**Servo motor for a robot wrist axis**

**Who and why**
- An industrial robot builder needs a brushless AC servo motor with a holding brake and resolver for the wrist of a medium arm, for new robots and as a spare.
- 10,000 a year; works cost at most €250.

**Performance**
- 4 N·m lasting at 3,000 rpm; 12 N·m peak.
- Brake holds at least 5 N·m with the power off.
- Cogging at most 0.1 N·m.
- 20,000 running hours.

**Fits to**
- Arm: 80 mm register, 3.5 mm deep; four M8 threads on a 130 mm circle at 45°, screwed from the motor's side.
- Pinion: spur, 20°, 25 mm pitch diameter, hub DIN 5480 N14 × 0.8 × 16. Its middle is 27 mm ahead of the mounting face, its hub starts at 15 mm, and the shaft ends at 40 mm. Fitting it pushes the shaft back with up to 300 N.
- Harness: M23 plugs, 6-pole power and 12-pole signal, which reach the motor's top from the arm's side.
- Cabinet: 400 V class, 600 V link; 24 V, 1 A for the brake; resolver input, one pole pair, 7 V, 10 kHz; Pt1000 input.

**Limits**
- At most 200 mm behind the mounting face and 130 mm wide.
- At most 115 mm above the shaft axis, plugs included.
- At most 7.5 kg.

**Surroundings**
- 40 °C still air; no cooling air or liquid.
- IP65 when mounted and plugged in.
- Shocks in the arm up to 10 g.
- Insulation to IEC 60034-1.

**Service**
- Brake and resolver can be changed without cutting or soldering a wire.

**Maker**
- A contract maker of electrical machines, with forming, moulding, casting, machining, winding, heat treatment and coating in house or nearby, and the usual catalogue suppliers.

---

**How much motor fits between four M8 screws**

The motor has to give 4 N·m at 3,000 rpm, which is 4 × 314 = 1,260 W, in still air. For an unventilated frame I allow a lasting shear of about 16 kPa in the air gap. A stator bore of 56 mm and a stack 50 mm long give 4 / (2π × 0.028² × 0.05) = 16 kPa, and 49 kPa at the 12 N·m peak.

I try two other proportions. An 80 mm stator with a 45 mm bore needs 50 × (56/45)² = 77 mm of stack. That adds 27 mm to a motor that already reaches 178 mm behind its face, and breaks the 200 mm limit. A 120 mm stator would be 15 mm shorter, but its 60 mm radius runs into the M8 heads, which come in to 65 − 6.5 = 58.5 mm from the axis. The stator stays at 100 mm.

The M8 screws go in from behind, so the body must let heads and driver pass along its full length. A round tube of 113 mm would do that, but leaves only 6 mm of wall round a 101 mm seat, too little for M5 threads, and has no flat for the connectors. I take a 115 mm square with a channel down each corner. The M5 threads sit in the thick metal beside the channels, and the flat top carries both connector feet.

**Heat with nowhere to go**

The winding has 18 slots and 6 poles: nine coils of 100 turns of 0.67 mm wire, three in series per phase. At 1.44 N·m/A, 4 N·m takes 2.8 A and 12 N·m takes 8.3 A. The back-EMF at 3,000 rpm is 3 × 87 = 261 V, well under the 424 V that a 600 V link can give.

The price is heat. The wire carries 2.8 / 0.353 = 7.9 A/mm², and 594 g of hot copper then loses about 105 W. I estimate 145 °C in the winding and 110 °C at the frame. Class F allows 155 °C, so the margin is thin.

Heat has to leave through the housing, so the stack is shrunk straight into it. The interference is 0.18 mm. Aluminium outgrows steel by about 0.10 mm at 110 °C, which leaves 0.08 mm. Even 5 MPa at a friction of 0.1 holds 0.1 × 5 × π × 100 × 48 × 50 = 377 N·m, so no pin is needed.

The housing is a 6063-T6 extrusion. A die-cast body would need draft, and 1.5° over 159.5 mm costs 4.2 mm on each wall; milling from solid would cut a 5.7 kg billet down to about 1.6 kg, a poor use of €250. The profile comes with a 97 mm bore, and the seats open toward the front at 98, 100 and 101 mm, so all three are bored in one clamping.

Both laminations are stamped from 0.5 mm electrical steel. Each rotor pole is two NdFeB shells, 3 mm thick, glued between ribs of the sheet and wrapped in glass tape, which leaves a 0.6 mm gap. To cut cogging I could skew the stator, but then liners, wedges and coils must follow twisted slots. I split the rotor into two packs of the same sheet instead and turn the rear one over. The ribs stand 5° off the key tab, so the magnet rings end up 10° apart, half a slot pitch.

**What the pinion does to the shaft**

At 12 N·m the 25 mm pinion pushes with 12 / 0.0125 / cos 20° = 1,020 N. The highest nominal stress lies about 10.5 mm ahead of the face, where the shaft is 11.1 mm thick: 1,020 × 16.5 / 134 mm³ = 126 MPa in bending. Hardened 42CrMo4 carries that, provided there is no notch. So behind the teeth the shaft swells along one 20 mm arc to the 14 mm seat of the collar. At that seat's rear end, 1,020 × 27.8 / 271 = 105 MPa meets a corner drawn sharp, which must get a radius; fatigue there and at the spline roots has to be worked out before release.

A hob needs room to run out and can't cut up to a shoulder. The collar is therefore a separate hardened sleeve, pressed on afterwards; it locks the bearing's inner ring.

The front bearing is a 6204 and the rear one a 6202, 129 mm apart. At 4 N·m the front one carries 340 × 163.5 / 129 = 430 N, for a basic rating life of (12,700 / 430)³ × 10⁶ / (60 × 3,000) = 143,000 hours. Grease at 110 °C will set the real limit, so I order polyurea grease, FKM seals and C3 clearance.

The front bearing is located and the rear one floats, loaded by a wave spring with 44 × 2 = 88 N. That spring can't resist the 300 N push of fitting the pinion. The front outer ring is therefore held both ways, by a circlip ahead and a screwed retainer behind.

**A brake wider than the hole it must pass**

A spring-applied brake with a sliding disc has play at its hub, which a wrist would show. I buy a 6 N·m permanent-magnet brake, whose armature hangs on a flat spring without play. It sits behind the winding, and 6 mm of the rear bearing nests inside its magnet body, which saves length.

The armature is 68 mm across and the stator bore 56. The hub, at 54 mm, passes. So hub and rear bearing are pressed on the bare rotor, the rotor goes in from the front, and the armature follows from the rear over the 35 mm bearing. Three M3 screws hold it by friction: 3 × 1,330 N × 0.15 × 22.5 mm = 13.5 N·m.

The released gap is 0.25 mm. One shim under the magnet body sets it, picked from two depth measurements before the shield goes on.

The rear shield carries brake, bearing and resolver. Its bearing and resolver seats are both turned true to its spigot. Flange and shield are A380 die castings; at this volume the dies cost less than cutting their hollow backs from plate. The resolver is turned to its electrical zero and then held by a three-eared leaf spring.

**Leads, seals and order of work**

A straight M23 plug, about 60 mm long, would stand past 115 mm above the axis. Angled receptacles lay both plugs along the top, and their towers end at 57.5 + 43 = 100.5 mm.

Phase leads drop through the housing and run forward outside the brake. Brake and resolver have latched plugs under the rear cover, on pigtails long enough to hang 50 mm out of the open housing. O-rings seal both spigots, the cover and the connector feet, each squeezed 0.35 mm of 1.5. Bonded seals sit under the retainer screws.

The stator is wound, impregnated and dropped into the housing at 180 °C. The receptacles are wired, then rotor and flange go in as one unit, followed by armature, shield, resolver and cover. With a frame this hot, I put warning labels on the top and one side.

**Check against the brief**

- 4 N·m at 3,000 rpm, 12 N·m peak: not shown yet. The 105 W leave out iron loss and the brake's 14 W, and 1.44 N·m/A ignores saturation at the peak; both have to be worked out. Above 155 °C the stack must grow, with 22 mm of length free. The temperature at 40 °C is to be tested.
- Brake: met cold, with 6 N·m rated against 5, and 14 W is 0.6 A of the 1 A at 24 V. Its torque when hot isn't shown and is to be tested; below 5 N·m it needs a stronger brake.
- Cogging: to be tested.
- 20,000 hours: bearing fatigue met; grease life to be tested.
- Arm, pinion, harness and cabinet interfaces: met, with a 3 mm register for 3.5, 9 mm holes on 130 mm, 1 mm between collar and hub, 6 and 12 pins, and the resolver and Pt1000 asked for. Spline play is still open: no tooth fit is set yet, and the drawing must set one.
- 300 N push: met; the pressed collar, which holds an estimated 3 kN, passes it to the bearing, and each M4 retainer screw clamps with about 3 kN.
- Length 178 mm of 200, width 115 mm of 130, height 100.5 mm above the axis of 115, and about 86 + 14 = 100 mm at the plugs: met.
- Mass: about 6.5 kg estimated, under 7.5; to be weighed.
- IP65, 10 g shocks and insulation: to be tested.
- Brake and resolver exchange: met, both unplug. The brake's hub is pressed on the shaft, though, and can be changed only with the rotor out.
- €250: not costed; it needs quotes before release. The extrusion, castings, stampings and bought brake and resolver serve it.

Two points remain. The brake gap opens by about 0.1 mm when hot, to at most 0.4 mm of the 0.5 mm it works up to, and the sealed housing has no port to gauge it, so a new brake means measuring again. The print on the labels is still open. A frame at 110 °C burns at a touch, so before release both warning labels must carry the hot-surface sign, ISO 7010 W017. The labels in the model don't have this sign yet.

design.py (build123d, millimetres) builds the pieces and their assembly, and ends with product, the parts list, where each made piece names the folder of its shop programs. Its other words: bodies: what moves as one, the first standing still; joins: how the copies of a body hold; joints: a tree, each at 0 in the pose drawn; cables: drawn only; order: each copy with the way it comes from, and how far; show: about six seconds of the product at work; part_of: the larger machine; in_place: wound, tied or threaded where it sits; yearly: how many are made in a year; spec: the ratings, loads, sizes and flows of such a product; drives: what moves each axis; tolerances: datums, sizes and fits that matter, by piece. Part 1 of 3:

FILE: design.py
"""Permanent-magnet AC servo motor for a robot's wrist axis, with holding brake and resolver.

The shaft lies along x and the flange face is x = 0. Round pieces are built about their own z axis.
18 slots, 6 poles, star, class F; when warm, 87 V at 1000 rpm, 1.44 N m/A; 4 N m at 3000 rpm and 2.8 A, 12 N m at peak.
"""

import math

from build123d import *


# ---- Frame
SIDE = 115
HALF = SIDE / 2
CHANNEL = 37  # the walls of the corner channels, from the axis
CHANNEL_FLOOR = 6
LIP, LIP_EDGE = 3, 0.8  # the channels' lips are bevelled, and on the rear shield rounded
FRONT_SEAM = -10.5
REAR_SEAM = -170
HOUSING_LENGTH = FRONT_SEAM - REAR_SEAM
DRAFT, POCKET_DRAFT, CAST_R, ROOT_R, RIB = 1.5, 3, 1, 0.8, 3  # flange and shield are die castings
STOCK = 0.5  # on their machined faces
LEAD_IN = 0.5
EDGE = 0.3  # breaks the edges of flange and shield that a hand meets
UNDERCUT, UNDERCUT_LENGTH = 0.4, 2  # at shoulders that must seat a sharp edge
SLIP = 0.03  # a spigot is so much under its bore
GLUE = 0.04  # and a glued sleeve so much
CLEARANCE = {3: 3.4, 4: 4.5, 5: 5.5}
PITCH = {3: 0.5, 4: 0.7, 5: 0.8}
DRILL_POINT = 140

# ---- Front flange
PLATE = 8
PLATE_R = 10
PILOT_D, PILOT_HEIGHT = 80, 3  # js6, centres the motor in the arm
MOUNT_CIRCLE, MOUNT_D = 130, 9  # for M8
TIE_AT = (-32, 52)
NOTCH_WIDTH, NOTCH_DEPTH = 10.5, 6
RETAINER_CIRCLE = 60
INNER_BORE_D, INNER_BORE_DEPTH = 7.6, 5.4
BONDED_SEAL = (4.5, 7, 1)  # under each of the four inner screws
SPIGOT_LENGTH, SPIGOT_WALL = 6.5, 4
FRONT_SEAT_D = 101
FLANGE_HUB_D, FLANGE_BOSS_D, FLANGE_WEB, FLANGE_RIB_END = 56, 11, 4, -11
FLANGE_WALL, FLANGE_GROOVE_D, FLANGE_GROOVE = 2.5, 108, 2.7
CORD, GLAND_DEPTH, GLAND_WIDTH, GLAND_FROM = 1.5, 1.15, 2, 2.5  # O-ring glands
FLANGE_RING_D, SHIELD_RING_D, STRETCH = 98, 95, 0.5  # the rings on the two spigots sit stretched

# ---- Bearings: bore, outside, width
FRONT_BEARING = (20, 47, 14)  # 6204-2RS, located
REAR_BEARING = (15, 35, 11)  # 6202-2RS, floating
FRONT_BEARING_FACE = -0.5
FRONT_BEARING_BACK = FRONT_BEARING_FACE - FRONT_BEARING[2]
REAR_BEARING_FACE = -131
REAR_BEARING_BACK = REAR_BEARING_FACE - REAR_BEARING[2]
BORE_CLIP, BORE_GROOVE_D, BORE_GROOVE_WIDTH = 1.75, 49.5, 1.85  # DIN 472 47 x 1.75
RETAINER_SIDE, RETAINER_R, RETAINER_BORE, RETAINER_THICK = 56, 7, 41, 4.76
BEARING_SHIM = (37, 46.9, 0.2)  # DIN 988, picked so that the seated retainer just nips the outer ring
SPRING_ROOM, SPRING_FREE, SPRING_STRIP, SPRING_OD, SPRING_ID = 4, 6, 0.5, 34.4, 27.6
SPRING_TURNS, SPRING_WAVES = 3, 3.5  # the odd half wave sets each turn's troughs on the crests of the last

# ---- Stator
SHEET, SHEETS = 0.5, 100
STACK = SHEET * SHEETS
STACK_FRONT = -39
STACK_MIDDLE, STACK_BACK = STACK_FRONT - STACK / 2, STACK_FRONT - STACK
STATOR_D, STATOR_BORE = 100, 56
STATOR_SHRINK = 0.18  # 0.08 is left with the housing at 110 C, and holds over 100 N m
SLOTS, TOOTH = 18, 4.8
SLOT_PITCH = 360 / SLOTS
SLOT_MOUTH, SLOT_TOP, SLOT_BOTTOM, TIP_R = 2.4, 29.2, 42.5, 0.3
SLOT_R = (SLOT_BOTTOM + TOOTH / 2) * (1 - 1 / (1 + math.sin(math.pi / SLOTS))) - TOOTH / 2
WELD_GROOVES, WELD_GROOVE_D = 6, 3
LINER, STRIP_OUT = 0.25, 3  # liner and wedge stand out of the stack by so much
STRIP_LENGTH = STACK + 2 * STRIP_OUT
WEDGE_THICK, WEDGE_CENTRE, WEDGE_END = 0.38, 31.7, 34  # a U, whose legs lap the liner by 3
WEDGE_R = WEDGE_CENTRE * math.sin(math.pi / SLOTS) - TOOTH / 2 - LINER
COILS, COIL_SPAN = SLOTS // 2, 3 * SLOT_PITCH
LINER_TOP = SLOT_TOP + TIP_R
END_TURN, END_TURN_BORE, END_TURN_D, END_TURN_LOW = 16.5, 60, 94, 9.5
TAPE = 0.25  # between the end turns of different phases
LINK_D, LACING_WIDTH, LACING_THICK = 1.4, 2, 0.3
BAND_WIDTH = 20  # insulates the housing from the rear end turns

# ---- Rotor
POLES, MAGNET_RINGS = 6, 2
PACK_SHEETS = SHEETS // MAGNET_RINGS
CORE_D, CORE_BORE, CORE_PRESS = 48, 24, 0.04
CORE_HOLE_D, CORE_HOLE_CIRCLE = 5, 33
MAGNET_THICK, MAGNET_ARC, MAGNET_LENGTH = 3, 50, 24.8
MAGNET_STAGGER = SLOT_PITCH / MAGNET_RINGS  # cancels the odd orders of cogging, and the magnets' arc the even ones
POLE_RIB_WIDTH, POLE_RIB = 4, 1  # ribs between the poles place the magnets
WRAP = 0.4  # leaves a running gap of 0.6
BALANCE_D, BALANCE_THICK, BALANCE_HUB_D, BALANCE_LENGTH, BALANCE_LEAD_IN = 53, 3, 30, 8, 0.3
BALANCE_PRESS = 0.06  # tighter than the sheets: brass outgrows the shaft when hot
BALANCE_BORE = CORE_BORE + CORE_PRESS - BALANCE_PRESS
KEY_WIDTH, CORE_KEYWAY_DEPTH, TAB_DEPTH = 6, 1.8, 1.5
KEYWAY_OVERRUN = 1  # the keyway keeps its full width so far past the first sheet's tab

# ---- Shaft
SHAFT_END = 40
SPLINE_MODULE, SPLINE_TEETH, SPLINE_ANGLE, SPLINE_SHIFT, SPLINE_D = 0.8, 16, 30, 0.2, 13.84  # DIN 5480 W14 x 0.8 x 16: teeth 1.44 thick on the pitch circle
SPLINE_FORM_D = 12.3  # the flanks are involute from here outward; the hub's tips reach 12.4
SPLINE_ROOT_D = 10.96  # the hob cuts a full-depth root, where the standard has 12.08
SPLINE_CHAMFER = 1
COLLAR_D, COLLAR_BORE, COLLAR_END, COLLAR_EDGE, COLLAR_PRESS = 22.5, 14, 14, 0.3, 0.03
RUN_OUT_AT, RUN_OUT_D, RUN_OUT_R, RUN_OUT_SWEEP = 12.5, 10.9, 1.5, 20  # behind the teeth the shaft swells from their root to the collar's seat, along the hob's own arc
CENTRE_D, CENTRE_MOUTH, CENTRE_DEPTH = 4, 8.5, 8  # DIN 332 A 4 x 8.5
JOURNAL_PRESS = 0.006  # k5
ABUTMENT_D, ROTOR_SHOULDER_D, ROTOR_SHOULDER = 26, 28, 5
BRAKE_SEAT_D, BRAKE_SEAT_LENGTH, HUB_PRESS, HUB_LEAD = 20, 16, 0.04, 0.1  # the hub finds its key on a lead that is so much under its bore
TAIL_D, TAIL_SLIP, TAIL_FLAT, TAIL_FLAT_LENGTH = 9.52, 0.02, 4.1, 8  # the flat clocks the resolver's rotor to the magnets
KEY_LENGTH, KEY_SEAT = 18, 3.5  # DIN 6885 A 6 x 6
TAIL_THREAD_DEPTH, TAIL_DRILL_DEPTH, TAIL_MOUTH = 11, 14, 5.5

# ---- Brake, drawn released
BRAKE_D, BRAKE_BORE, BRAKE_LENGTH, BRAKE_GAP = 72, 37, 23, 0.25
BRAKE_BACK = -137
BRAKE_CIRCLE, BRAKE_SCREWS, BRAKE_THREAD_DEPTH = 58, 3, 8
BRAKE_PILOT_D, BRAKE_RECESS = 42, 7
BRAKE_SHIM, BRAKE_SHIM_BORE = 0.61, 43  # under the magnet body; picked from 0.3 to 1.21 to set the gap
ARMATURE_D, ARMATURE_THICK, LEAF, LEAF_BORE = 68, 4, 0.75, 36  # both rings pass over the rear bearing
HUB_FLANGE_D, HUB_FLANGE, HUB_D, HUB_LENGTH = 54, 3, 31, 20  # the hub passes through the stator's bore
HUB_PILOT, HUB_PILOT_PLAY = 2, 0.1  # centres the flat spring
LEAF_CIRCLE, LEAF_SCREWS, LEAF_SCREW_ROOM = 45, 3, 6.5  # screws to the hub and rivets to the armature take turns on one circle
RIVET_HEAD_D, RIVET_HEAD, RIVET_ROOM = 5, 1, 5.5
HUB_FRONT = BRAKE_BACK + BRAKE_LENGTH + BRAKE_GAP + ARMATURE_THICK + LEAF + HUB_FLANGE
KEY_AT = HUB_FRONT - UNDERCUT_LENGTH - KEY_LENGTH / 2

# ---- Resolver, size 15
RESOLVER_D, RESOLVER_RIM, RESOLVER_BODY_D, RESOLVER_LENGTH, RESOLVER_BORE = 37, 6, 33, 16, 25
RESOLVER_FRONT = -149
RESOLVER_ROTOR_D, RESOLVER_ROTOR_LENGTH = 24.4, 18
TAIL_SHOULDER = RESOLVER_FRONT + 1
TAIL_END = TAIL_SHOULDER - RESOLVER_ROTOR_LENGTH + 0.5
CLAMP_D, CLAMP_BORE, CLAMP_THICK, CLAMP_CIRCLE, CLAMP_SCREWS, CLAMP_EAR_D = 42, 33.6, 0.76, 66, 3, 7
CLAMP_BEND = 0.3  # the clamp is a leaf spring, drawn flat and so far into the rim: 110 N on it, and 550 MPa in the ears
TAIL_WASHER = (4.3, 12, 1.6)  # DIN 7349 M4

# ---- Plugs of brake and resolver
SOCKET_WIDTH, SOCKET_DEPTH, SOCKET_WALL, PLUG_NOSE, PLUG_GRIP, LATCH = 6.5, 5, 0.7, 5, 4, 0.5
BRAKE_SOCKET_AT, BRAKE_SOCKET_LENGTH, BRAKE_SOCKET_HOLE = (-30, 0), 11, 9.5
RESOLVER_SOCKET_ANGLE, RESOLVER_SOCKET_R, RESOLVER_SOCKET_LENGTH = -30, 16, 7

# ---- Rear shield and cover; heights count forward from the rear seam
SHIELD_PLATE, SHIELD_COVE = 8, 10
RELIEF_WIDTH, RELIEF_DEPTH, RELIEF_RAMP = 28, 1, 4
REAR_SEAT_D = 98
REAR_TIE_AT, REAR_TIE_BORE_D, REAR_TIE_SEAT = (50, 30), 9.2, 2.8
DOWEL_AT, DOWEL_D, DOWEL_LENGTH, DOWEL_OUT, DOWEL_PLAY = (30.5, -50.5), 3, 10, 3, 0.2
WELL_D, CUP_D, CUP_FLOOR, SHIELD_LIP_D = 77, 79.5, 4, 27
SHIELD_HUB_D, RESOLVER_SEAT_LENGTH, CLAMP_SPOT_D, COVER_BOSS_D = 44, 4.5, 8, 8
CUP_TOP = BRAKE_BACK - BRAKE_SHIM - REAR_SEAM
SHIELD_NOSE = REAR_BEARING_FACE - REAR_SEAM
SPRING_SEAT = REAR_BEARING_BACK - SPRING_ROOM - REAR_SEAM
RESOLVER_SEAT = RESOLVER_FRONT - REAR_SEAM
SHIELD_HUB_END = RESOLVER_SEAT - RESOLVER_SEAT_LENGTH
CLAMP_SEAT = RESOLVER_SEAT - RESOLVER_RIM + CLAMP_BEND
WINDOW_ARC, WINDOW_R, WINDOW_SILL = 80, 36, 8  # under both receptacles, for the plugs
COVER_D, COVER_THICK, COVER_CIRCLE, COVER_PLAY, COVER_SINK_D = 102, 2.66, 90, 0.6, 6.8
COVER_RING_D = 80
COVER_SEAT = RELIEF_DEPTH - SHIELD_PLATE + COVER_THICK
CLAMP_THREAD_DEPTH, CLAMP_DRILL_DEPTH, COVER_THREAD_DEPTH, COVER_DRILL_DEPTH = 6, 8, 6.2, 8

# ---- Housing
EXTRUDED_BORE = 97
DOWEL_HOLE_DEPTH = DOWEL_LENGTH - DOWEL_OUT + 0.6
TIE_THREAD_DEPTH, TIE_DRILL_DEPTH = 15, 18
FOOT_THREAD_DEPTH, FOOT_DRILL_DEPTH = 5.8, 7
TOWER_HOLE_D, POWER_HOLE_OFFSET = 11, 4.3
SLEEVE_WALL, TOWER_SLEEVE, TOWER_SLEEVE_OUT = 0.5, 14, 0.5
EARTH_RECESS_D, EARTH_RECESS_DEPTH, EARTH_OFFSET, EARTH_THREAD_DEPTH, EARTH_DRILL_DEPTH = 20, 3, -5.5, 6.5, 8
LUG_THICK, LUG_D, LUG_BARREL_AT, LUG_BARREL_D, LUG_HEIGHT = 0.8, 8, (-6, 1.5), 3.4, 7
EARTH_WASHER = (4.3, 8, 0.5)  # DIN 6798 A, drawn without its teeth

# ---- Angled M23 receptacles; heights count from the top face
POWER_AT, SIGNAL_AT = (-139.5, -19.5), (-148.5, 19.5)
FOOT, FOOT_THICK, FOOT_R, FOOT_CIRCLE = 28, 3, 3.5, 32
FOOT_RING_D = 22
TOWER_D, TOWER_HEIGHT, TOWER_BORE, TOWER_ROOF = 26, 43, 20, 2
CAP_SKIRT, CAP_TAB, CAP_TAB_WIDTH, CAP_EDGE, CAP_SEAM = 11.5, 7.5, 6, 2, 0.25
CAP_LUG_AT, CAP_LUG_D, CAP_LIP_D = (1.8, 15), 4, 24
BARREL_HEIGHT = 28.5
CAP_RIB_WIDTH, CAP_RIB, CAP_RIB_TOP = 15, 0.3, 23  # a flat pad on the cap's back
NECK_D, NECK_END, NECK_RIM_D, NECK_RIM, NECK_BLEND = 20, 20, 23.5, 2, 0.8  # the blade of a 2 mm hex driver passes the neck
INDEX_D, INDEX = 2, 0.9  # a pip on top of the rim shows where the key lies
BARREL_RING_D = 21
BARREL_THREAD_D, BARREL_PITCH, BARREL_NOSE_D, BARREL_BORE, INSERT_D = 23, 1, 22, 20, 17
POWER_BARREL = (41, 25, 34)  # its end, and where its thread starts and stops, from the tower's axis
SIGNAL_BARREL = (36.5, 27, 35)
INSERT_BACK, PIN_BACK, PIN_RECESS = 10, 13, 2
CRIMP_LENGTH, CRIMP_WALL = 5, 0.4  # each pin's crimp barrel lies sunk in a chamber of the insert
POWER_PIN_D, POWER_PIN_CIRCLE = 2, 11.6
SIGNAL_PIN_D, SIGNAL_PIN_CIRCLES = 1, (13, 5)

# ---- Labels, blank
FILM = 0.15
WARNING_SIDE, WARNING_R = 37, 4.5
SIDE_WARNING_AT, TOP_WARNING_AT = (-138.5, -16), (-96, 17)
RATING_SIZE, RATING_R, RATING_AT = (53, 34), 1.5, (-39.5, -14)


def polar(radius, angle):
    return radius * math.cos(math.radians(angle)), radius * math.sin(math.radians(angle))


def circle_of(diameter, count, start=0):
    return [polar(diameter / 2, start + 360 * k / count) for k in range(count)]


def pinwheel(u, v):
    return [(u, v), (-v, u), (-u, -v), (v, -u)]


def lean(height, angle=DRAFT):
    return height * math.tan(math.radians(angle))


MOUNT_HOLES = circle_of(MOUNT_CIRCLE, 4, 45)
TIE_HOLES = pinwheel(*TIE_AT)
RETAINER_HOLES = circle_of(RETAINER_CIRCLE, 4, 45)
REAR_TIE_HOLES = [(a * REAR_TIE_AT[0], b * REAR_TIE_AT[1]) for a, b in ((1, 1), (-1, 1), (-1, -1), (1, -1))]
BRAKE_HOLES = circle_of(BRAKE_CIRCLE, BRAKE_SCREWS, 90)
LEAF_HOLES = circle_of(LEAF_CIRCLE, LEAF_SCREWS, 90)
LEAF_RIVETS = circle_of(LEAF_CIRCLE, LEAF_SCREWS, 90 + 180 / LEAF_SCREWS)
CLAMP_TURN = 30
CLAMP_HOLES = circle_of(CLAMP_CIRCLE, CLAMP_SCREWS, CLAMP_TURN)
COVER_HOLES = circle_of(COVER_CIRCLE, 4)
CORE_HOLES = circle_of(CORE_HOLE_CIRCLE, POLES, MAGNET_STAGGER / 2)
WELD_GROOVE_PLACES = circle_of(STATOR_D, WELD_GROOVES, SLOT_PITCH / 2)
FOOT_HOLES = circle_of(FOOT_CIRCLE, 4, 45)
FOOT_SCREWS = [(x + u, y + v) for x, y in (POWER_AT, SIGNAL_AT) for u, v in FOOT_HOLES]
EARTH_AT = (POWER_AT[0], POWER_AT[1] + EARTH_OFFSET)
POWER_HOLE_AT = (POWER_AT[0], POWER_AT[1] + POWER_HOLE_OFFSET)
POWER_PINS = [(0, 0), *circle_of(POWER_PIN_CIRCLE, 5, 18)]
SIGNAL_PINS = [*circle_of(SIGNAL_PIN_CIRCLES[0], 9, 10), *circle_of(SIGNAL_PIN_CIRCLES[1], 3, 30)]


# ---- Sketches and features that several pieces share


def outline(corners, plane=Plane.XY):
    """A face through corners (u, v), or (u, v, radius) where one is rounded."""
    with BuildSketch(plane) as sketch:
        with BuildLine():
            Polyline(*[c[:2] for c in corners], close=True)
        make_face()
        for corner in corners:
            if len(corner) > 2:
                fillet(sketch.vertices().sort_by_distance(corner[:2])[0], corner[2])
    return sketch.sketch


def section(corners):
    """Half a section through (radius, z) corners, to be revolved about z."""
    return outline(corners, Plane.XZ)


def ring(bore, outside, z0, z1):
    return section([(bore / 2, z0), (outside / 2, z0), (outside / 2, z1), (bore / 2, z1)])


def frame_corners(cove=None):
    """The square with its four corner channels: a flat floor and bevelled lips, or a cove of that radius and round lips."""
    if cove:
        quarter = [(HALF, CHANNEL, LIP), (CHANNEL, CHANNEL, cove), (CHANNEL, HALF, LIP)]
    else:
        half = [(HALF, CHANNEL - LIP, LIP_EDGE), (HALF - LIP, CHANNEL, LIP_EDGE), (CHANNEL + CHANNEL_FLOOR, CHANNEL, 1)]
        quarter = half + [(v, u, r) for u, v, r in half[::-1]]
    return [(*pinwheel(u, v)[k], r) for k in range(4) for u, v, r in quarter]


def blind_hole(d, depth, thread=None, thread_depth=0):
    """The room of a drilled hole that runs down from z = 0, tapped if a thread is given."""
    point = d / 2 / math.tan(math.radians(DRILL_POINT / 2))
    mouth = [(thread / 2, 0), (thread / 2, -thread_depth), (d / 2, -thread_depth)] if thread else [(d / 2, 0)]
    with BuildPart() as room:
        revolve(section([(0, 0), *mouth, (d / 2, -depth), (0, -depth - point)]), Axis.Z)
    return room.part


def tapped_hole(thread, thread_depth, drill_depth):
    return blind_hole(thread - PITCH[thread], drill_depth, thread, thread_depth)


def from_behind(at, z):
    """A place at z where a hole goes in along +z."""
    return Location((*at, z), (180, 0, 0))


def spigot_cut(seat_d, face, way):
    """What the lathe takes off round a spigot that stands on z = face and points along way, with its O-ring gland."""
    r, floor, inner = (seat_d - SLIP) / 2, seat_d / 2 - GLAND_DEPTH, seat_d / 2 - SPIGOT_WALL - 1
    gland = [(r, GLAND_FROM + GLAND_WIDTH), (floor, GLAND_FROM + GLAND_WIDTH), (floor, GLAND_FROM), (r, GLAND_FROM)]
    corners = [(inner, SPIGOT_LENGTH), (r - LEAD_IN, SPIGOT_LENGTH), (r, SPIGOT_LENGTH - LEAD_IN), *gland, (r, 0), (SIDE, 0), (SIDE, SPIGOT_LENGTH + 2), (inner, SPIGOT_LENGTH + 2)]
    return section([(radius, face + way * height) for radius, height in corners])


def level_face(builder, z):
    """The largest flat face at that height."""
    return builder.faces().filter_by(Plane.XY).filter_by_position(Axis.Z, z - 0.01, z + 0.01).sort_by(SortBy.AREA)[-1]


# ---- Frame

FLANGE_HUB_END = FRONT_BEARING_BACK - BEARING_SHIM[2]
BORE_GROOVE_FRONT = FRONT_BEARING_FACE + BORE_CLIP


def flange_pocket():
    """The hollow back between rim and bearing hub, less four screw bosses and eight ribs"""
    end, inside, hub = FRONT_SEAM - SPIGOT_LENGTH - STOCK, FRONT_SEAT_D / 2 - SPIGOT_WALL, FLANGE_HUB_D / 2
    low, high, step, hub_end = STOCK - FLANGE_WEB, PILOT_HEIGHT + STOCK - FLANGE_WEB, PILOT_D / 2 - FLANGE_WEB, FLANGE_HUB_END - STOCK
    with BuildPart() as pocket:
        revolve(section([(inside, end), (inside - lean(low - end, POCKET_DRAFT), low, 2 * CAST_R), (step + PILOT_HEIGHT, low, 2 * CAST_R), (step, high, 2 * CAST_R),
                         (hub + lean(high - hub_end, POCKET_DRAFT), high, 2 * CAST_R), (hub, hub_end), (0, hub_end), (0, end)]), Axis.Z)
        with BuildSketch(Plane.XY.offset(hub_end)):
            with Locations(*RETAINER_HOLES):
                Circle(FLANGE_BOSS_D / 2)
        bosses = extrude(amount=-hub_end, taper=-POCKET_DRAFT, mode=Mode.PRIVATE)
        with BuildSketch(Plane.XY.offset(FLANGE_RIB_END)):
            with PolarLocations((hub + inside) / 2, 8):
                Rectangle(inside - hub + 2, RIB - 0.5)
        ribs = extrude(amount=-FLANGE_RIB_END, taper=-POCKET_DRAFT, mode=Mode.PRIVATE)
        add([bosses, ribs], mode=Mode.SUBTRACT)
        fillet(pocket.edges(Select.NEW).filter_by_position(Axis.Z, FLANGE_RIB_END + 0.1, 0), ROOT_R)
    return pocket.part


def flange_cores():
    """A groove round the spigot, which widens into a pocket along each side, keeps the walls even"""
    mouth, outer, inner = FRONT_SEAM - STOCK - CAST_R, FLANGE_GROOVE_D / 2, FLANGE_GROOVE_D / 2 - FLANGE_GROOVE
    start, end, depth = TIE_AT[0] + NOTCH_WIDTH / 2 + FLANGE_WALL, CHANNEL - FLANGE_WALL, -FLANGE_WEB - mouth
    slant = lean(depth, POCKET_DRAFT)
    with BuildPart() as pocket:
        extrude(outline([(start, CHANNEL - LIP), (end, CHANNEL - LIP), (end, HALF - FLANGE_WALL, LIP), (start, HALF - FLANGE_WALL, LIP)], Plane.XY.offset(mouth)), amount=depth, taper=POCKET_DRAFT)
        fillet(pocket.edges().group_by(Axis.Z)[-1], ROOT_R)
        revolve(ring(0, inner + outer, mouth, 0), Axis.Z, mode=Mode.SUBTRACT)
    with BuildPart() as cores:
        revolve(section([(inner, mouth), (outer, mouth), (outer - slant, -FLANGE_WEB, ROOT_R), (inner + slant, -FLANGE_WEB, ROOT_R)]), Axis.Z)
        with PolarLocations(0, 4):
            add(pocket.part)
    return cores.part


def flange_casting():
    """The front flange as it leaves the die, parted at the back of its plate."""
    rim_end, hub_end, nose, joint = FRONT_SEAM - SPIGOT_LENGTH - STOCK, FLANGE_HUB_END - STOCK, PILOT_HEIGHT + STOCK, FRONT_SEAM - STOCK
    rim, pilot, bore = FRONT_SEAT_D / 2 + STOCK, PILOT_D / 2 + STOCK, FRONT_BEARING[1] / 2 - STOCK
    head, shank, seat = INNER_BORE_D / 2 - STOCK, CLEARANCE[4] / 2 - STOCK / 2, nose - INNER_BORE_DEPTH
    with BuildPart() as casting:
        with BuildSketch(Plane.XY.offset(-PLATE)):
            RectangleRounded(SIDE, SIDE, PLATE_R)
        extrude(amount=PLATE + STOCK, taper=DRAFT)
        extrude(outline(frame_corners(), Plane.XY.offset(-PLATE)), amount=joint + PLATE, taper=DRAFT)
        revolve(section([(0, nose), (pilot, nose, CAST_R), (pilot + lean(PILOT_HEIGHT), STOCK, CAST_R), (rim + 4, STOCK), (rim + 4, joint), (rim + lean(SPIGOT_LENGTH), joint, CAST_R),
                         (rim, rim_end, CAST_R), (0, rim_end)]), Axis.Z)
        add([flange_pocket(), flange_cores()], mode=Mode.SUBTRACT)
        revolve(section([(0, nose), (bore, nose), (bore - lean(nose + PLATE, POCKET_DRAFT), -PLATE), (bore, hub_end), (0, hub_end)]), Axis.Z, mode=Mode.SUBTRACT)
        # Notches for the heads of the four edge screws
        with BuildSketch(Plane.XY.offset(-NOTCH_DEPTH)):
            with PolarLocations(0, 4):
                with Locations((TIE_AT[0], TIE_AT[1] + NOTCH_WIDTH / 2)):
                    SlotCenterToCenter(NOTCH_WIDTH, NOTCH_WIDTH - lean(2 * NOTCH_DEPTH, POCKET_DRAFT), rotation=90)
        extrude(amount=NOTCH_DEPTH + 2 * STOCK, taper=-POCKET_DRAFT, mode=Mode.SUBTRACT)
        # Cored holes, which are drilled to size
        with Locations(*[(u, v, -PLATE) for u, v in MOUNT_HOLES]):
            mouth = MOUNT_D / 2 - STOCK / 2
            Cone(mouth - lean(PLATE, POCKET_DRAFT), mouth, PLATE + STOCK, align=(Align.CENTER, Align.CENTER, Align.MIN), mode=Mode.SUBTRACT)
        with Locations(*[(u, v, seat) for u, v in RETAINER_HOLES]):
            Cone(head - lean(INNER_BORE_DEPTH, POCKET_DRAFT), head, INNER_BORE_DEPTH, align=(Align.CENTER, Align.CENTER, Align.MIN), mode=Mode.SUBTRACT)
            Cone(shank, shank - lean(seat - hub_end, POCKET_DRAFT), seat - hub_end, align=(Align.CENTER, Align.CENTER, Align.MAX), mode=Mode.SUBTRACT)
    return casting.part


def make_front_flange():
    pilot, bore, groove = PILOT_D / 2, FRONT_BEARING[1] / 2, BORE_GROOVE_D / 2
    with BuildPart() as flange:
        add(flange_casting())
        revolve(spigot_cut(FRONT_SEAT_D, FRONT_SEAM, -1), Axis.Z, mode=Mode.SUBTRACT)
        revolve(ring(0, RETAINER_CIRCLE + FLANGE_BOSS_D + 2, FLANGE_HUB_END - 2 * STOCK, FLANGE_HUB_END), Axis.Z, mode=Mode.SUBTRACT)
        # Face, pilot, bearing seat and circlip groove
        revolve(section([(SIDE, 0), (pilot, 0), (pilot, PILOT_HEIGHT - LEAD_IN), (pilot - LEAD_IN, PILOT_HEIGHT), (bore, PILOT_HEIGHT),
                         (bore, BORE_GROOVE_FRONT), (groove, BORE_GROOVE_FRONT), (groove, BORE_GROOVE_FRONT - BORE_GROOVE_WIDTH),
                         (bore, BORE_GROOVE_FRONT - BORE_GROOVE_WIDTH), (bore, FLANGE_HUB_END + LEAD_IN), (bore + LEAD_IN, FLANGE_HUB_END),
                         (0, FLANGE_HUB_END), (0, PILOT_HEIGHT + 2 * STOCK), (SIDE, PILOT_HEIGHT + 2 * STOCK)]), Axis.Z, mode=Mode.SUBTRACT)
        with Locations(*MOUNT_HOLES):
            Hole(MOUNT_D / 2)
        with Locations(*TIE_HOLES):
            Hole(CLEARANCE[5] / 2)
        with Locations(*[(u, v, PILOT_HEIGHT) for u, v in RETAINER_HOLES]):
            CounterBoreHole(CLEARANCE[4] / 2, INNER_BORE_D / 2, INNER_BORE_DEPTH)
        # Broken edges: round the face with its notches, at the mouths in the pilot, and at both ends of the mounting holes
        face, nose = (level_face(flange, z) for z in (0, PILOT_HEIGHT))
        mouths = [e for e in flange.edges().filter_by(GeomType.CIRCLE) if math.isclose(e.radius, MOUNT_D / 2)]
        chamfer([*face.outer_wire().edges(), *nose.inner_wires().edges(), *mouths], EDGE)
    return flange.part


def on_housing_top(x, y, depth=0):
    """A place on the housing's top face, in the housing's own frame."""
    return Location((y, HALF - depth, x - FRONT_SEAM), (-90, 0, 0))


def housing_bore():
    """(radius, z) from the front mouth to the rear one: flange seat, stator seat with its shoulder, shield seat."""
    front, stator, rear = FRONT_SEAT_D / 2, STATOR_D / 2, REAR_SEAT_D / 2
    start, shoulder = STACK_FRONT - FRONT_SEAM, STACK_BACK - FRONT_SEAM
    return [(front + LEAD_IN, 0), (front, -1), (front, start + 3), (stator, start + 1), (stator, shoulder + UNDERCUT_LENGTH),
            (stator + UNDERCUT, shoulder + UNDERCUT_LENGTH / 2), (stator + UNDERCUT, shoulder), (rear, shoulder),
            (rear, 1 - HOUSING_LENGTH), (rear + LEAD_IN, -HOUSING_LENGTH)]


def make_housing():
    with BuildPart() as housing:
        extrude(outline(frame_corners()), amount=HOUSING_LENGTH, dir=(0, 0, -1))
        revolve(section([(0, 0), *housing_bore(), (0, -HOUSING_LENGTH)]), Axis.Z, mode=Mode.SUBTRACT)
        with Locations(*TIE_HOLES, *[from_behind(p, -HOUSING_LENGTH) for p in REAR_TIE_HOLES]):
            add(tapped_hole(5, TIE_THREAD_DEPTH, TIE_DRILL_DEPTH), mode=Mode.SUBTRACT)
        with Locations(from_behind(DOWEL_AT, -HOUSING_LENGTH)):
            add(blind_hole(DOWEL_D, DOWEL_HOLE_DEPTH), mode=Mode.SUBTRACT)
        # Under the receptacles: screw holes, lead holes, and a recess for the earth terminal
        with Locations(*[on_housing_top(x, y) for x, y in FOOT_SCREWS]):
            add(tapped_hole(3, FOOT_THREAD_DEPTH, FOOT_DRILL_DEPTH), mode=Mode.SUBTRACT)
        for at, d, depth in ((SIGNAL_AT, TOWER_HOLE_D, HALF / 2), (POWER_HOLE_AT, TOWER_HOLE_D, HALF / 2), (POWER_AT, EARTH_RECESS_D, EARTH_RECESS_DEPTH)):
            with Locations(on_housing_top(*at)):
                Hole(d / 2, depth)
        with Locations(on_housing_top(*EARTH_AT, EARTH_RECESS_DEPTH)):
            add(tapped_hole(4, EARTH_THREAD_DEPTH, EARTH_DRILL_DEPTH), mode=Mode.SUBTRACT)
    return housing.part


def shield_well():
    """The room under the cover, round the hub that holds bearing and resolver"""
    back, seat, floor, ledge = -SHIELD_PLATE, COVER_SEAT - STOCK, CUP_TOP - CUP_FLOOR, RESOLVER_SEAT - STOCK
    recess, well, hub, bore, lip = (COVER_D + COVER_PLAY) / 2 - STOCK, WELL_D / 2, SHIELD_HUB_D / 2, RESOLVER_D / 2 - STOCK, SHIELD_LIP_D / 2 - STOCK
    with BuildPart() as room:
        revolve(section([(0, back), (recess, back), (recess - lean(seat - back, POCKET_DRAFT), seat, CAST_R), (well, seat, CAST_R),
                         (well - lean(floor - seat, POCKET_DRAFT), floor, 1.5 * CAST_R), (hub + lean(floor - SHIELD_HUB_END, POCKET_DRAFT), floor, 1.5 * CAST_R),
                         (hub, SHIELD_HUB_END, CAST_R), (bore, SHIELD_HUB_END), (bore - lean(ledge - SHIELD_HUB_END, POCKET_DRAFT), ledge, CAST_R), (lip, ledge),
                         (lip - lean(SPRING_SEAT + STOCK - ledge, POCKET_DRAFT), SPRING_SEAT + STOCK), (0, SPRING_SEAT + STOCK)]), Axis.Z)
        # Bosses for the clamp's screws, each tied to the wall and, by a rib, to the hub
        with BuildSketch(Plane.XY.offset(CLAMP_SEAT - STOCK)):
            with PolarLocations((CLAMP_CIRCLE + CLAMP_EAR_D) / 2, CLAMP_SCREWS, CLAMP_TURN):
                SlotCenterToCenter(CLAMP_EAR_D, CLAMP_EAR_D)
        bosses = extrude(amount=CUP_TOP - CLAMP_SEAT, taper=-POCKET_DRAFT, mode=Mode.PRIVATE)
        with BuildSketch(Plane.XY.offset(ledge - 2)):
            with PolarLocations((CLAMP_CIRCLE + SHIELD_HUB_D) / 4, CLAMP_SCREWS, CLAMP_TURN):
                Rectangle((CLAMP_CIRCLE - SHIELD_HUB_D) / 2 + 2, RIB - 0.5)
        ribs = extrude(amount=CUP_TOP - ledge, taper=-POCKET_DRAFT, mode=Mode.PRIVATE)
        add([bosses, ribs], mode=Mode.SUBTRACT)
        fillet(room.edges(Select.NEW).filter_by_position(Axis.Z, ledge - 1, CUP_TOP), ROOT_R)
    return room.part


def shield_casting():
    """The rear shield as it leaves the die, parted at its joint face. A cup reaches forward from the plate and carries the brake"""
    top, nose, floor, trough = CUP_TOP + STOCK, SHIELD_NOSE + STOCK, CUP_TOP - CUP_FLOOR, -STOCK
    rim, inside, cup, pilot, bore = REAR_SEAT_D / 2 + STOCK, REAR_SEAT_D / 2 - SPIGOT_WALL, CUP_D / 2, BRAKE_PILOT_D / 2 + STOCK, REAR_BEARING[1] / 2 - STOCK / 2
    with BuildPart() as casting:
        extrude(outline(frame_corners(SHIELD_COVE), Plane.XY.offset(STOCK)), amount=-SHIELD_PLATE - STOCK, taper=DRAFT)
        # The back is relieved between its four corner pads
        edge, back = RELIEF_WIDTH / 2, -SHIELD_PLATE
        for plane in (Plane.XZ, Plane.YZ):
            extrude(outline([(-edge - RELIEF_RAMP, back), (-edge, back + RELIEF_DEPTH), (edge, back + RELIEF_DEPTH), (edge + RELIEF_RAMP, back)], plane),
                    amount=SIDE, both=True, mode=Mode.SUBTRACT)
        revolve(ring(0, 2 * rim, trough, STOCK), Axis.Z, mode=Mode.SUBTRACT)
        revolve(section([(0, 2 * trough), (rim + 4, 2 * trough), (rim + 4, STOCK), (rim + lean(SPIGOT_LENGTH), STOCK, CAST_R), (rim, SPIGOT_LENGTH, CAST_R), (inside, SPIGOT_LENGTH, CAST_R),
                         (inside - lean(SPIGOT_LENGTH - trough, POCKET_DRAFT), trough, CAST_R), (cup + lean(top - trough, POCKET_DRAFT), trough, CAST_R), (cup, top, 2 * CAST_R),
                         (pilot + lean(nose - top), top, CAST_R), (pilot, nose, CAST_R), (bore, nose),
                         (bore - lean(nose - SPRING_SEAT, POCKET_DRAFT), SPRING_SEAT + STOCK, CAST_R), (0, SPRING_SEAT + STOCK)]), Axis.Z)
        # Bosses for the cover's screws bridge the trough between spigot and cup
        with BuildSketch(Plane.XY.offset(SPIGOT_LENGTH - CAST_R)):
            with PolarLocations(inside - 1, len(COVER_HOLES)):
                Rectangle(COVER_BOSS_D - 1, COVER_BOSS_D)
        extrude(amount=-SPIGOT_LENGTH, taper=-POCKET_DRAFT)
        add(shield_well(), mode=Mode.SUBTRACT)
        # A window in the cup's top lets the plugs in, and a hole in its floor the brake's socket
        ends = (90 - WINDOW_ARC / 2, 90, 90 + WINDOW_ARC / 2)
        with BuildSketch(Plane.XY.offset(WINDOW_SILL)):
            with BuildLine():
                for radius in (WINDOW_R, rim):
                    ThreePointArc(*[polar(radius, angle) for angle in ends])
                for angle in ends[::2]:
                    Line(polar(WINDOW_R, angle), polar(rim, angle))
            make_face()
        extrude(amount=top, dir=(0, 0, 1), taper=-POCKET_DRAFT, mode=Mode.SUBTRACT)
        with Locations((*BRAKE_SOCKET_AT, floor)):
            Cone(BRAKE_SOCKET_HOLE / 2, BRAKE_SOCKET_HOLE / 2 + lean(top - floor, POCKET_DRAFT), top - floor, align=(Align.CENTER, Align.CENTER, Align.MIN), mode=Mode.SUBTRACT)
        # The counterbores of the four shield screws are cored
        with Locations(*[(u, v, back) for u, v in REAR_TIE_HOLES]):
            mouth, depth = REAR_TIE_BORE_D / 2 - STOCK / 2, SHIELD_PLATE - REAR_TIE_SEAT - STOCK
            Cone(mouth, mouth - lean(depth, POCKET_DRAFT), depth, align=(Align.CENTER, Align.CENTER, Align.MIN), mode=Mode.SUBTRACT)
    return casting.part


def shield_bore():
    """(radius, z) from the brake's side: bearing seat, spring seat, lip and resolver seat."""
    bearing, resolver, lip = REAR_BEARING[1] / 2, RESOLVER_D / 2, SHIELD_LIP_D / 2
    return [(bearing + LEAD_IN, SHIELD_NOSE), (bearing, SHIELD_NOSE - LEAD_IN), (bearing, SPRING_SEAT), (lip, SPRING_SEAT), (lip, RESOLVER_SEAT),
            (resolver, RESOLVER_SEAT), (resolver, SHIELD_HUB_END + LEAD_IN), (resolver + LEAD_IN, SHIELD_HUB_END)]


def make_rear_shield():
    pilot, nose = (BRAKE_PILOT_D - SLIP) / 2, SHIELD_NOSE
    with BuildPart() as shield:
        add(shield_casting())
        revolve(spigot_cut(REAR_SEAT_D, 0, 1), Axis.Z, mode=Mode.SUBTRACT)
        # The brake's pilot and seat
        revolve(section([(0, nose), (pilot - LEAD_IN, nose), (pilot, nose - LEAD_IN), (pilot, CUP_TOP), (HALF, CUP_TOP), (HALF, nose + 2 * STOCK), (0, nose + 2 * STOCK)]),
                Axis.Z, mode=Mode.SUBTRACT)
        revolve(section([(0, nose), *shield_bore(), (0, SHIELD_HUB_END)]), Axis.Z, mode=Mode.SUBTRACT)
        # The cover's seat, with its O-ring gland
        revolve(ring(0, COVER_D + COVER_PLAY, -SHIELD_PLATE, COVER_SEAT), Axis.Z, mode=Mode.SUBTRACT)
        revolve(ring(COVER_RING_D, COVER_RING_D + 2 * GLAND_WIDTH, COVER_SEAT, COVER_SEAT + GLAND_DEPTH), Axis.Z, mode=Mode.SUBTRACT)
        with Locations(*[from_behind(p, -SHIELD_PLATE) for p in REAR_TIE_HOLES]):
            CounterBoreHole(CLEARANCE[5] / 2, REAR_TIE_BORE_D / 2, SHIELD_PLATE - REAR_TIE_SEAT)
        with Locations(*BRAKE_HOLES):
            Hole(CLEARANCE[4] / 2)
        with Locations(*[from_behind(p, CLAMP_SEAT) for p in CLAMP_HOLES]):
            Cylinder(CLAMP_SPOT_D / 2, 2 * STOCK, align=(Align.CENTER, Align.CENTER, Align.MIN), mode=Mode.SUBTRACT)
            add(tapped_hole(3, CLAMP_THREAD_DEPTH, CLAMP_DRILL_DEPTH), mode=Mode.SUBTRACT)
        with Locations(*[from_behind(p, COVER_SEAT) for p in COVER_HOLES]):
            add(tapped_hole(3, COVER_THREAD_DEPTH, COVER_DRILL_DEPTH), mode=Mode.SUBTRACT)
        with Locations(DOWEL_AT):
            add(blind_hole(DOWEL_D + DOWEL_PLAY, DOWEL_OUT + 1), mode=Mode.SUBTRACT)
        # Broken edges on the back: its outline, the cover's recess and the counterbores
        back = shield.faces().filter_by(GeomType.PLANE).filter_by_position(Axis.Z, -SHIELD_PLATE - 0.01, RELIEF_DEPTH - SHIELD_PLATE + 0.01)
        edges = [e for face in back for e in face.edges()]
        chamfer([e for e in edges if edges.count(e) == 1], EDGE)
    return shield.part


def make_rear_cover():
    """A flat lid over the resolver; z = 0 is its outside"""
    with BuildPart() as cover:
        with BuildSketch():
            Circle(COVER_D / 2)
        extrude(amount=COVER_THICK)
        with Locations(*[from_behind(p, 0) for p in COVER_HOLES]):
            CounterSinkHole(CLEARANCE[3] / 2, COVER_SINK_D / 2, counter_sink_angle=90)
    return cover.part


def make_bearing_retainer():
    with BuildPart() as retainer:
        with BuildSketch():
            RectangleRounded(RETAINER_SIDE, RETAINER_SIDE, RETAINER_R)
            Circle(RETAINER_BORE / 2, mode=Mode.SUBTRACT)
        extrude(amount=RETAINER_THICK)
        with Locations(*RETAINER_HOLES):
            Hole(4 / 2)
    return retainer.part


def clamp_outline():
    with BuildSketch() as plate:
        Circle(CLAMP_D / 2)
        with PolarLocations(CLAMP_CIRCLE / 4, CLAMP_SCREWS, CLAMP_TURN):
            SlotCenterToCenter(CLAMP_CIRCLE / 2, CLAMP_EAR_D)
        fillet([v for v in plate.vertices() if abs(math.hypot(v.X, v.Y) - CLAMP_D / 2) < 0.01 and abs(v.Y) > 0.01], 2)
    return plate.sketch


def make_resolver_clamp():
    with BuildPart() as clamp:
        extrude(clamp_outline(), amount=CLAMP_THICK)
        Hole(CLAMP_BORE / 2)
        with Locations(*CLAMP_HOLES):
            Hole(CLEARANCE[3] / 2)
    return clamp.part


def make_brake_shim():
    with BuildPart() as shim:
        with BuildSketch():
            Circle(BRAKE_D / 2)
            Circle(BRAKE_SHIM_BORE / 2, mode=Mode.SUBTRACT)
            with Locations(*BRAKE_HOLES):
                Circle(CLEARANCE[4] / 2, mode=Mode.SUBTRACT)
            with Locations(BRAKE_SOCKET_AT):
                Circle(BRAKE_SOCKET_HOLE / 2, mode=Mode.SUBTRACT)
        extrude(amount=BRAKE_SHIM)
    return shim.part


# ---- Stator


def slot_half_width(x, inset=0):
    """Half a slot's width at x from the axis: the teeth have parallel sides."""
    half_pitch = math.radians(SLOT_PITCH / 2)
    return x * math.tan(half_pitch) - (TOOTH / 2 + inset) / math.cos(half_pitch)


def slot_room(inset, top):
    """The pear-shaped slot from top outward, less an inset on its sides and round bottom."""
    radius = SLOT_R - inset
    x, y = polar(radius, 90 + SLOT_PITCH / 2)
    x += SLOT_BOTTOM - SLOT_R
    with BuildSketch() as room:
        with BuildLine():
            Polyline((x, y), (top, slot_half_width(top, inset)), (top, -slot_half_width(top, inset)), (x, -y))
            ThreePointArc((x, -y), (SLOT_BOTTOM - inset, 0), (x, y))
        make_face()
    return room.sketch


def slot_punch():
    with BuildSketch() as slot:
        add(slot_room(0, SLOT_TOP))
        with Locations((STATOR_BORE / 2 + 0.5, 0)):
            Rectangle(3, SLOT_MOUTH)
        fillet([v for v in slot.vertices() if abs(v.X - SLOT_TOP) < 0.01], TIP_R)
    return slot.sketch


def make_stator_lamination():
    with BuildPart() as lamination:
        with BuildSketch():
            Circle((STATOR_D + STATOR_SHRINK) / 2)
            Circle(STATOR_BORE / 2, mode=Mode.SUBTRACT)
            with PolarLocations(0, SLOTS):
                add(slot_punch(), mode=Mode.SUBTRACT)
            with Locations(*WELD_GROOVE_PLACES):
                Circle(WELD_GROOVE_D / 2, mode=Mode.SUBTRACT)
        extrude(amount=SHEET)
    return lamination.part


def make_slot_liner():
    with BuildPart() as liner:
        with BuildSketch():
            add(slot_room(0, LINER_TOP))
            add(slot_room(LINER, SLOT_TOP), mode=Mode.SUBTRACT)
        extrude(amount=STRIP_LENGTH / 2, both=True)
    return liner.part


def wedge_room(inset):
    """The slot as far as the wedge's legs reach, less an inset on its sides, and rounded toward its mouth."""
    radius, half = WEDGE_R + LINER - inset, slot_half_width(WEDGE_END, inset)
    x, y = polar(radius, 90 + SLOT_PITCH / 2)
    x += WEDGE_CENTRE
    with BuildSketch() as room:
        with BuildLine():
            Polyline((x, y), (WEDGE_END, half), (WEDGE_END, -half), (x, -y))
            ThreePointArc((x, -y), (WEDGE_CENTRE - radius, 0), (x, y))
        make_face()
    return room.sketch


def make_slot_wedge():
    """Closes the slot like a cap inside the liner, which leaves 4.8 of creepage from wire to iron."""
    with BuildPart() as wedge:
        with BuildSketch():
            add(wedge_room(LINER))
            add(wedge_room(LINER + WEDGE_THICK), mode=Mode.SUBTRACT)
        extrude(amount=STRIP_LENGTH / 2, both=True)
    return wedge.part


def coil_side():
    """What liner and wedge leave of a slot."""
    with BuildSketch() as side:
        add(slot_room(LINER, WEDGE_END))
        add(wedge_room(LINER + WEDGE_THICK))
    return side.sketch


def end_turn():
    """Sections (angle, r0, r1, z0, z1) of a chain coil's end turn, z from the stack's face: over one neighbour, then behind and under the other."""
    leg, inner, middle, outer = COIL_SPAN / 2, END_TURN_BORE / 2, SLOT_BOTTOM, END_TURN_D / 2
    low, high, base, behind = END_TURN_LOW, END_TURN_LOW + 2 * TAPE, STRIP_OUT + 2 * TAPE, SLOT_BOTTOM + TAPE
    foot = 2.6
    over = [(-leg - 6.6, inner + 1, middle - 1, high + 0.2, END_TURN - 2.4), (-leg - 3, inner, middle - 0.5, high, END_TURN - 0.5),
            (-leg + 4, inner, middle - 3, high, END_TURN), (-18, inner, middle - 3, high, END_TURN),
            (-7, inner + 3, outer, high, END_TURN), (-2, middle - 5, outer, low - 1, END_TURN)]
    under = [(2, middle - 1, outer, foot, END_TURN), (7, behind, outer, foot, END_TURN), (12, behind, outer, foot, END_TURN),
             (16, middle - 1.5, outer, foot, END_TURN), (20, middle - 3.5, outer, foot, high), (leg - 6, middle - 7, outer, base, low),
             (leg - 2, inner, outer, base, low), (leg + 3, inner, outer - 1, base, low), (leg + 6.6, inner + 1, middle, base + 0.3, low - 1.5)]
    return over, under


def bundle(angle, r0, r1, z0, z1, cover=0):
    """A section of an end turn, in the plane through the axis at that angle, with a cover of that thickness."""
    plane = Plane((0, 0, STACK / 2), x_dir=(*polar(1, angle), 0), z_dir=(*polar(1, angle - 90), 0))
    r0, r1, z0, z1, corner = r0 - cover, r1 + cover, z0 - cover, z1 + cover, 1.8 + cover
    return outline([(r0, z0, corner), (r1, z0, corner), (r1, z1, corner), (r0, z1, corner)], plane)


def make_coil():
    """The 100 turns are one bundle"""
    with BuildPart() as coil:
        for angle, rise in ((-COIL_SPAN / 2, END_TURN - 3), (COIL_SPAN / 2, END_TURN_LOW - 3)):
            extrude(coil_side().rotate(Axis.Z, angle), amount=STACK / 2 + rise, dir=(0, 0, 1))
        loft([bundle(*row) for rows in end_turn() for row in rows], ruled=True)
        mirror(about=Plane.XY)
    return coil.part


def make_phase_tape(rear=False):
    """Wraps an end turn all the way that it runs behind and under the next phase's."""
    under = end_turn()[1]
    with BuildPart() as tape:
        loft([bundle(*row, TAPE) for row in under], ruled=True)
        loft([bundle(*row) for row in under], ruled=True, mode=Mode.SUBTRACT)
        extrude(coil_side().rotate(Axis.Z, COIL_SPAN / 2), amount=STACK / 2 + END_TURN_LOW - 3, dir=(0, 0, 1), mode=Mode.SUBTRACT)
        if rear:
            mirror(about=Plane.XY, mode=Mode.REPLACE)
    return tape.part


def make_lacing(over=0):
    """One hitch round two crossing end turns, and over the links where there are any; z counts from the stack's face. The run from hitch to hitch is left out"""
    inner, outer, base, top = END_TURN_BORE / 2 - 0.05, END_TURN_D / 2 + TAPE, 2.3, END_TURN + over
    with BuildPart() as lacing:
        for grown, mode in ((LACING_THICK, Mode.ADD), (0, Mode.SUBTRACT)):
            loop = section([(inner - grown, base - grown, 1.8 + grown), (outer + grown, base - grown, 1.8 + grown), (outer + grown, END_TURN_LOW + 2 + grown, 1.8),
                            (SLOT_BOTTOM, top + grown, 1.8), (inner - grown, top + grown, 1.8 + grown)])
            extrude(loop, amount=LACING_WIDTH / 2, both=True, mode=mode)
    return lacing.part


def make_winding_sensor():
    with BuildPart() as sensor:
        Box(3, 9, 2, align=(Align.CENTER, Align.CENTER, Align.MIN))
        fillet(sensor.edges().filter_by(Axis.Y), 0.6)
    return sensor.part


def make_star_splice():
    with BuildPart() as splice:
        Box(4, 9, 3, align=(Align.CENTER, Align.CENTER, Align.MIN))
        fillet(splice.edges().filter_by(Axis.Y), 1.2)
    return splice.part


# ---- Rotor

CORE_SEAT_FRONT = STACK_FRONT + BALANCE_LENGTH
CORE_SEAT_BACK = STACK_BACK - BALANCE_LENGTH - 1

COLLAR_SEAT_END = RUN_OUT_AT - math.sqrt(RUN_OUT_SWEEP ** 2 - (RUN_OUT_SWEEP - (COLLAR_BORE - RUN_OUT_D) / 2) ** 2)
JOURNAL_END = FRONT_BEARING_FACE - 0.3


def shaft_seats():
    """The ground seats, each as (diameter, z of its start, z of its shoulder): in front of the rotor's shoulder, and behind it."""
    front = [(COLLAR_BORE + COLLAR_PRESS, COLLAR_SEAT_END, JOURNAL_END), (FRONT_BEARING[0] + JOURNAL_PRESS, JOURNAL_END, FRONT_BEARING_BACK)]
    rear = [(TAIL_D - TAIL_SLIP, TAIL_END, TAIL_SHOULDER), (REAR_BEARING[0] + JOURNAL_PRESS, TAIL_SHOULDER, REAR_BEARING_FACE),
            (BRAKE_SEAT_D + HUB_PRESS, HUB_FRONT - BRAKE_SEAT_LENGTH, HUB_FRONT), (CORE_BORE + CORE_PRESS, CORE_SEAT_BACK, CORE_SEAT_FRONT)]
    return front, rear


def seat_profile(d, start, shoulder, stock, undercut):
    """(radius, z) along a seat: lead-in, seat, and an undercut for the grinding wheel."""
    r, way = d / 2, math.copysign(1, shoulder - start)
    end = [(r + stock, shoulder - way * (UNDERCUT_LENGTH + 2 * stock)), (r - UNDERCUT, shoulder - way * UNDERCUT_LENGTH / 2), (r - UNDERCUT, shoulder, UNDERCUT)]
    return [(r - LEAD_IN, start), (r + stock, start + way * (LEAD_IN + stock)), *(end if undercut else [(r + stock, shoulder)])]


def shaft_front(stock=0, undercut=True):
    """(radius, z) from the splined end back to the rotor's shoulder."""
    (collar, _, collar_end), journal = shaft_seats()[0]
    tip, shoulder = collar / 2 + stock if stock else SPLINE_D / 2, CORE_SEAT_FRONT + ROTOR_SHOULDER
    face = SPLINE_D / 2 - SPLINE_CHAMFER
    return [(face, SHAFT_END), (tip, SHAFT_END - tip + face), (tip, RUN_OUT_AT), (collar / 2 + stock, RUN_OUT_AT - 1), (collar / 2 + stock, collar_end),
            *seat_profile(*journal, stock, undercut),
            (ABUTMENT_D / 2, FRONT_BEARING_BACK), (ABUTMENT_D / 2, shoulder + 1), (ROTOR_SHOULDER_D / 2, shoulder)]


def shaft_rear(stock=0, undercut=True):
    """(radius, z) from the tail forward to the rotor's shoulder"""
    tail, journal, brake, core = (seat_profile(*seat, stock, undercut) for seat in shaft_seats()[1])
    lead = (BRAKE_SEAT_D - HUB_LEAD) / 2
    hub_lead = [(lead - LEAD_IN, REAR_BEARING_FACE), (lead, REAR_BEARING_FACE + LEAD_IN), (lead, brake[0][1] - LEAD_IN)]
    return [*tail, *journal, *hub_lead, *brake[1:], (core[0][0], HUB_FRONT), *core, (ROTOR_SHOULDER_D / 2, CORE_SEAT_FRONT)]


def keyways():
    """(floor from the axis, z of both ends' centres): for the tabs of the rotor laminations, and for the brake's key"""
    half = (KEY_LENGTH - KEY_WIDTH) / 2
    return [(CORE_BORE / 2 - CORE_KEYWAY_DEPTH, STACK_FRONT + KEYWAY_OVERRUN, HUB_FRONT), (BRAKE_SEAT_D / 2 - KEY_SEAT, KEY_AT + half, KEY_AT - half)]


def spline_gap():
    """One gap between two involute teeth, centred half a pitch from +x."""
    pitch_r, angle = SPLINE_MODULE * SPLINE_TEETH / 2, math.radians(SPLINE_ANGLE)
    base = pitch_r * math.cos(angle)

    def flank(r, side):
        roll = math.acos(min(base / r, 1))
        tooth = (math.pi / 2 + 2 * SPLINE_SHIFT * math.tan(angle)) / SPLINE_TEETH + math.tan(angle) - angle - math.tan(roll) + roll
        return polar(r, 180 / SPLINE_TEETH + side * (180 / SPLINE_TEETH - math.degrees(tooth)))

    radii = (SPLINE_FORM_D / 2, pitch_r, SPLINE_D / 2 + 0.25)
    with BuildSketch(Plane.XY.offset(RUN_OUT_AT)) as gap:
        with BuildLine():
            feet = [Vector(flank(radii[0], side)) * (SPLINE_ROOT_D / SPLINE_FORM_D) for side in (1, -1)]
            Polyline(flank(radii[0], 1), *feet, flank(radii[0], -1))
            for side in (1, -1):
                ThreePointArc(*[flank(r, side) for r in radii])
            Line(flank(radii[-1], 1), flank(radii[-1], -1))
        make_face()
    return gap.sketch


def run_out():
    """The teeth end in a 45 degree bevel just inside the collar; from there one long arc rises to the collar's seat, and leaves no notch"""
    root, far = RUN_OUT_D / 2, COLLAR_BORE / 2 + 1
    x, z = polar(RUN_OUT_R, 135)
    bevel = (root + RUN_OUT_R + x, RUN_OUT_AT + z)
    rise = (far, RUN_OUT_AT - math.sqrt(RUN_OUT_SWEEP ** 2 - (RUN_OUT_SWEEP - far + root) ** 2))
    with BuildSketch(Plane.XZ) as room:
        with BuildLine():
            Polyline(bevel, (far, bevel[1] + far - bevel[0]), rise)
            for end in (bevel, rise):
                TangentArc((root, RUN_OUT_AT), end, tangent=(0, math.copysign(1, end[1] - RUN_OUT_AT)))
        make_face()
    return room.sketch


def make_shaft():
    cone = (CENTRE_MOUTH - CENTRE_D) / 2 / math.tan(math.radians(30))
    tail_cone = (TAIL_MOUTH - 4) / 2 / math.tan(math.radians(30))
    with BuildPart() as shaft:
        revolve(section([(0, SHAFT_END), *shaft_front(), *shaft_rear()[::-1], (0, TAIL_END)]), Axis.Z)
        revolve(run_out(), Axis.Z, mode=Mode.SUBTRACT)
        extrude([spline_gap().rotate(Axis.Z, 360 * k / SPLINE_TEETH).face() for k in range(SPLINE_TEETH)], amount=SHAFT_END - RUN_OUT_AT, dir=(0, 0, 1), mode=Mode.SUBTRACT)
        with Locations((0, TAIL_FLAT, TAIL_END)):
            Box(TAIL_D, TAIL_D, TAIL_FLAT_LENGTH, align=(Align.CENTER, Align.MIN, Align.MIN), mode=Mode.SUBTRACT)
        # Centre holes; the one in the tail is tapped for the resolver's screw
        with Locations((0, 0, SHAFT_END)):
            add(blind_hole(CENTRE_D, CENTRE_DEPTH), mode=Mode.SUBTRACT)
            Cone(CENTRE_D / 2, CENTRE_MOUTH / 2, cone, align=(Align.CENTER, Align.CENTER, Align.MAX), mode=Mode.SUBTRACT)
        with Locations(from_behind((0, 0), TAIL_END)):
            add(tapped_hole(4, TAIL_THREAD_DEPTH, TAIL_DRILL_DEPTH), mode=Mode.SUBTRACT)
            Cone(4 / 2, TAIL_MOUTH / 2, tail_cone, align=(Align.CENTER, Align.CENTER, Align.MAX), mode=Mode.SUBTRACT)
        for floor, front, back in keyways():
            with BuildSketch(Plane((0, floor, (front + back) / 2), x_dir=(0, 0, 1), z_dir=(0, 1, 0))):
                SlotCenterToCenter(front - back, KEY_WIDTH)
            extrude(amount=KEY_WIDTH, mode=Mode.SUBTRACT)
    return shaft.part


COLLAR_LENGTH = COLLAR_END - FRONT_BEARING_FACE


def make_collar():
    """A hard sleeve, pressed on, that locks the front bearing's inner ring. The hob can't run up to a shoulder, so this one is a piece of its own"""
    inner, outer = COLLAR_BORE / 2, COLLAR_D / 2
    with BuildPart() as collar:
        revolve(section([(inner + LEAD_IN, 0), (outer, 0), (outer, COLLAR_LENGTH - COLLAR_EDGE), (outer - COLLAR_EDGE, COLLAR_LENGTH),
                         (inner, COLLAR_LENGTH), (inner, LEAD_IN)]), Axis.Z)
    return collar.part


def core_bore():
    """The bore of a rotor lamination, with the tab that enters the shaft's keyway."""
    with BuildSketch() as bore:
        Circle(CORE_BORE / 2)
        with Locations((0, CORE_BORE / 2)):
            RectangleRounded(KEY_WIDTH - 0.05, 2 * TAB_DEPTH, TIP_R, mode=Mode.SUBTRACT)
    return bore.sketch


def core_rim():
    """The outline of a rotor lamination. Its ribs stand half the stagger off the tab, so a pack that is turned over takes the other half."""
    with BuildSketch() as rim:
        Circle(CORE_D / 2)
        with PolarLocations(CORE_D / 2, POLES, 180 / POLES + MAGNET_STAGGER / 2):
            RectangleRounded(2 * POLE_RIB, POLE_RIB_WIDTH, TIP_R)
    return rim.sketch


def make_rotor_lamination():
    with BuildPart() as lamination:
        with BuildSketch():
            add(core_rim())
            add(core_bore(), mode=Mode.SUBTRACT)
            with Locations(*CORE_HOLES):
                Circle(CORE_HOLE_D / 2, mode=Mode.SUBTRACT)
        extrude(amount=SHEET)
    return lamination.part


def make_balance_plate():
    """Clamps the rotor's stack at z = 0; the dimples drilled in its disc at balancing are left out"""
    with BuildPart() as plate:
        revolve(ring(BALANCE_BORE, BALANCE_D, 0, BALANCE_THICK), Axis.Z)
        revolve(ring(BALANCE_BORE, BALANCE_HUB_D, BALANCE_THICK, BALANCE_LENGTH), Axis.Z)
        chamfer(plate.edges().filter_by(GeomType.CIRCLE).group_by(SortBy.RADIUS)[0], BALANCE_LEAD_IN)
    return plate.part


def make_magnet():
    with BuildPart() as magnet:
        revolve(ring(CORE_D, CORE_D + 2 * MAGNET_THICK, -MAGNET_LENGTH / 2, MAGNET_LENGTH / 2).rotate(Axis.Z, -MAGNET_ARC / 2), Axis.Z, MAGNET_ARC)
    return magnet.part


def make_rotor_wrap():
    with BuildPart() as wrap:
        revolve(ring(CORE_D + 2 * MAGNET_THICK, CORE_D + 2 * (MAGNET_THICK + WRAP), 0, STACK), Axis.Z)
    return wrap.part


# ---- Bearings and standard parts

BEARING_RIMS = {FRONT_BEARING: (26.3, 28.6, 40.6), REAR_BEARING: (19.8, 21.4, 30)}  # seal lip, inner ring's land, outer ring's face
RING_EDGES = {FRONT_BEARING: 1, REAR_BEARING: 0.6}
SEAL_RECESS, SEAL_THICK = 0.3, 0.6
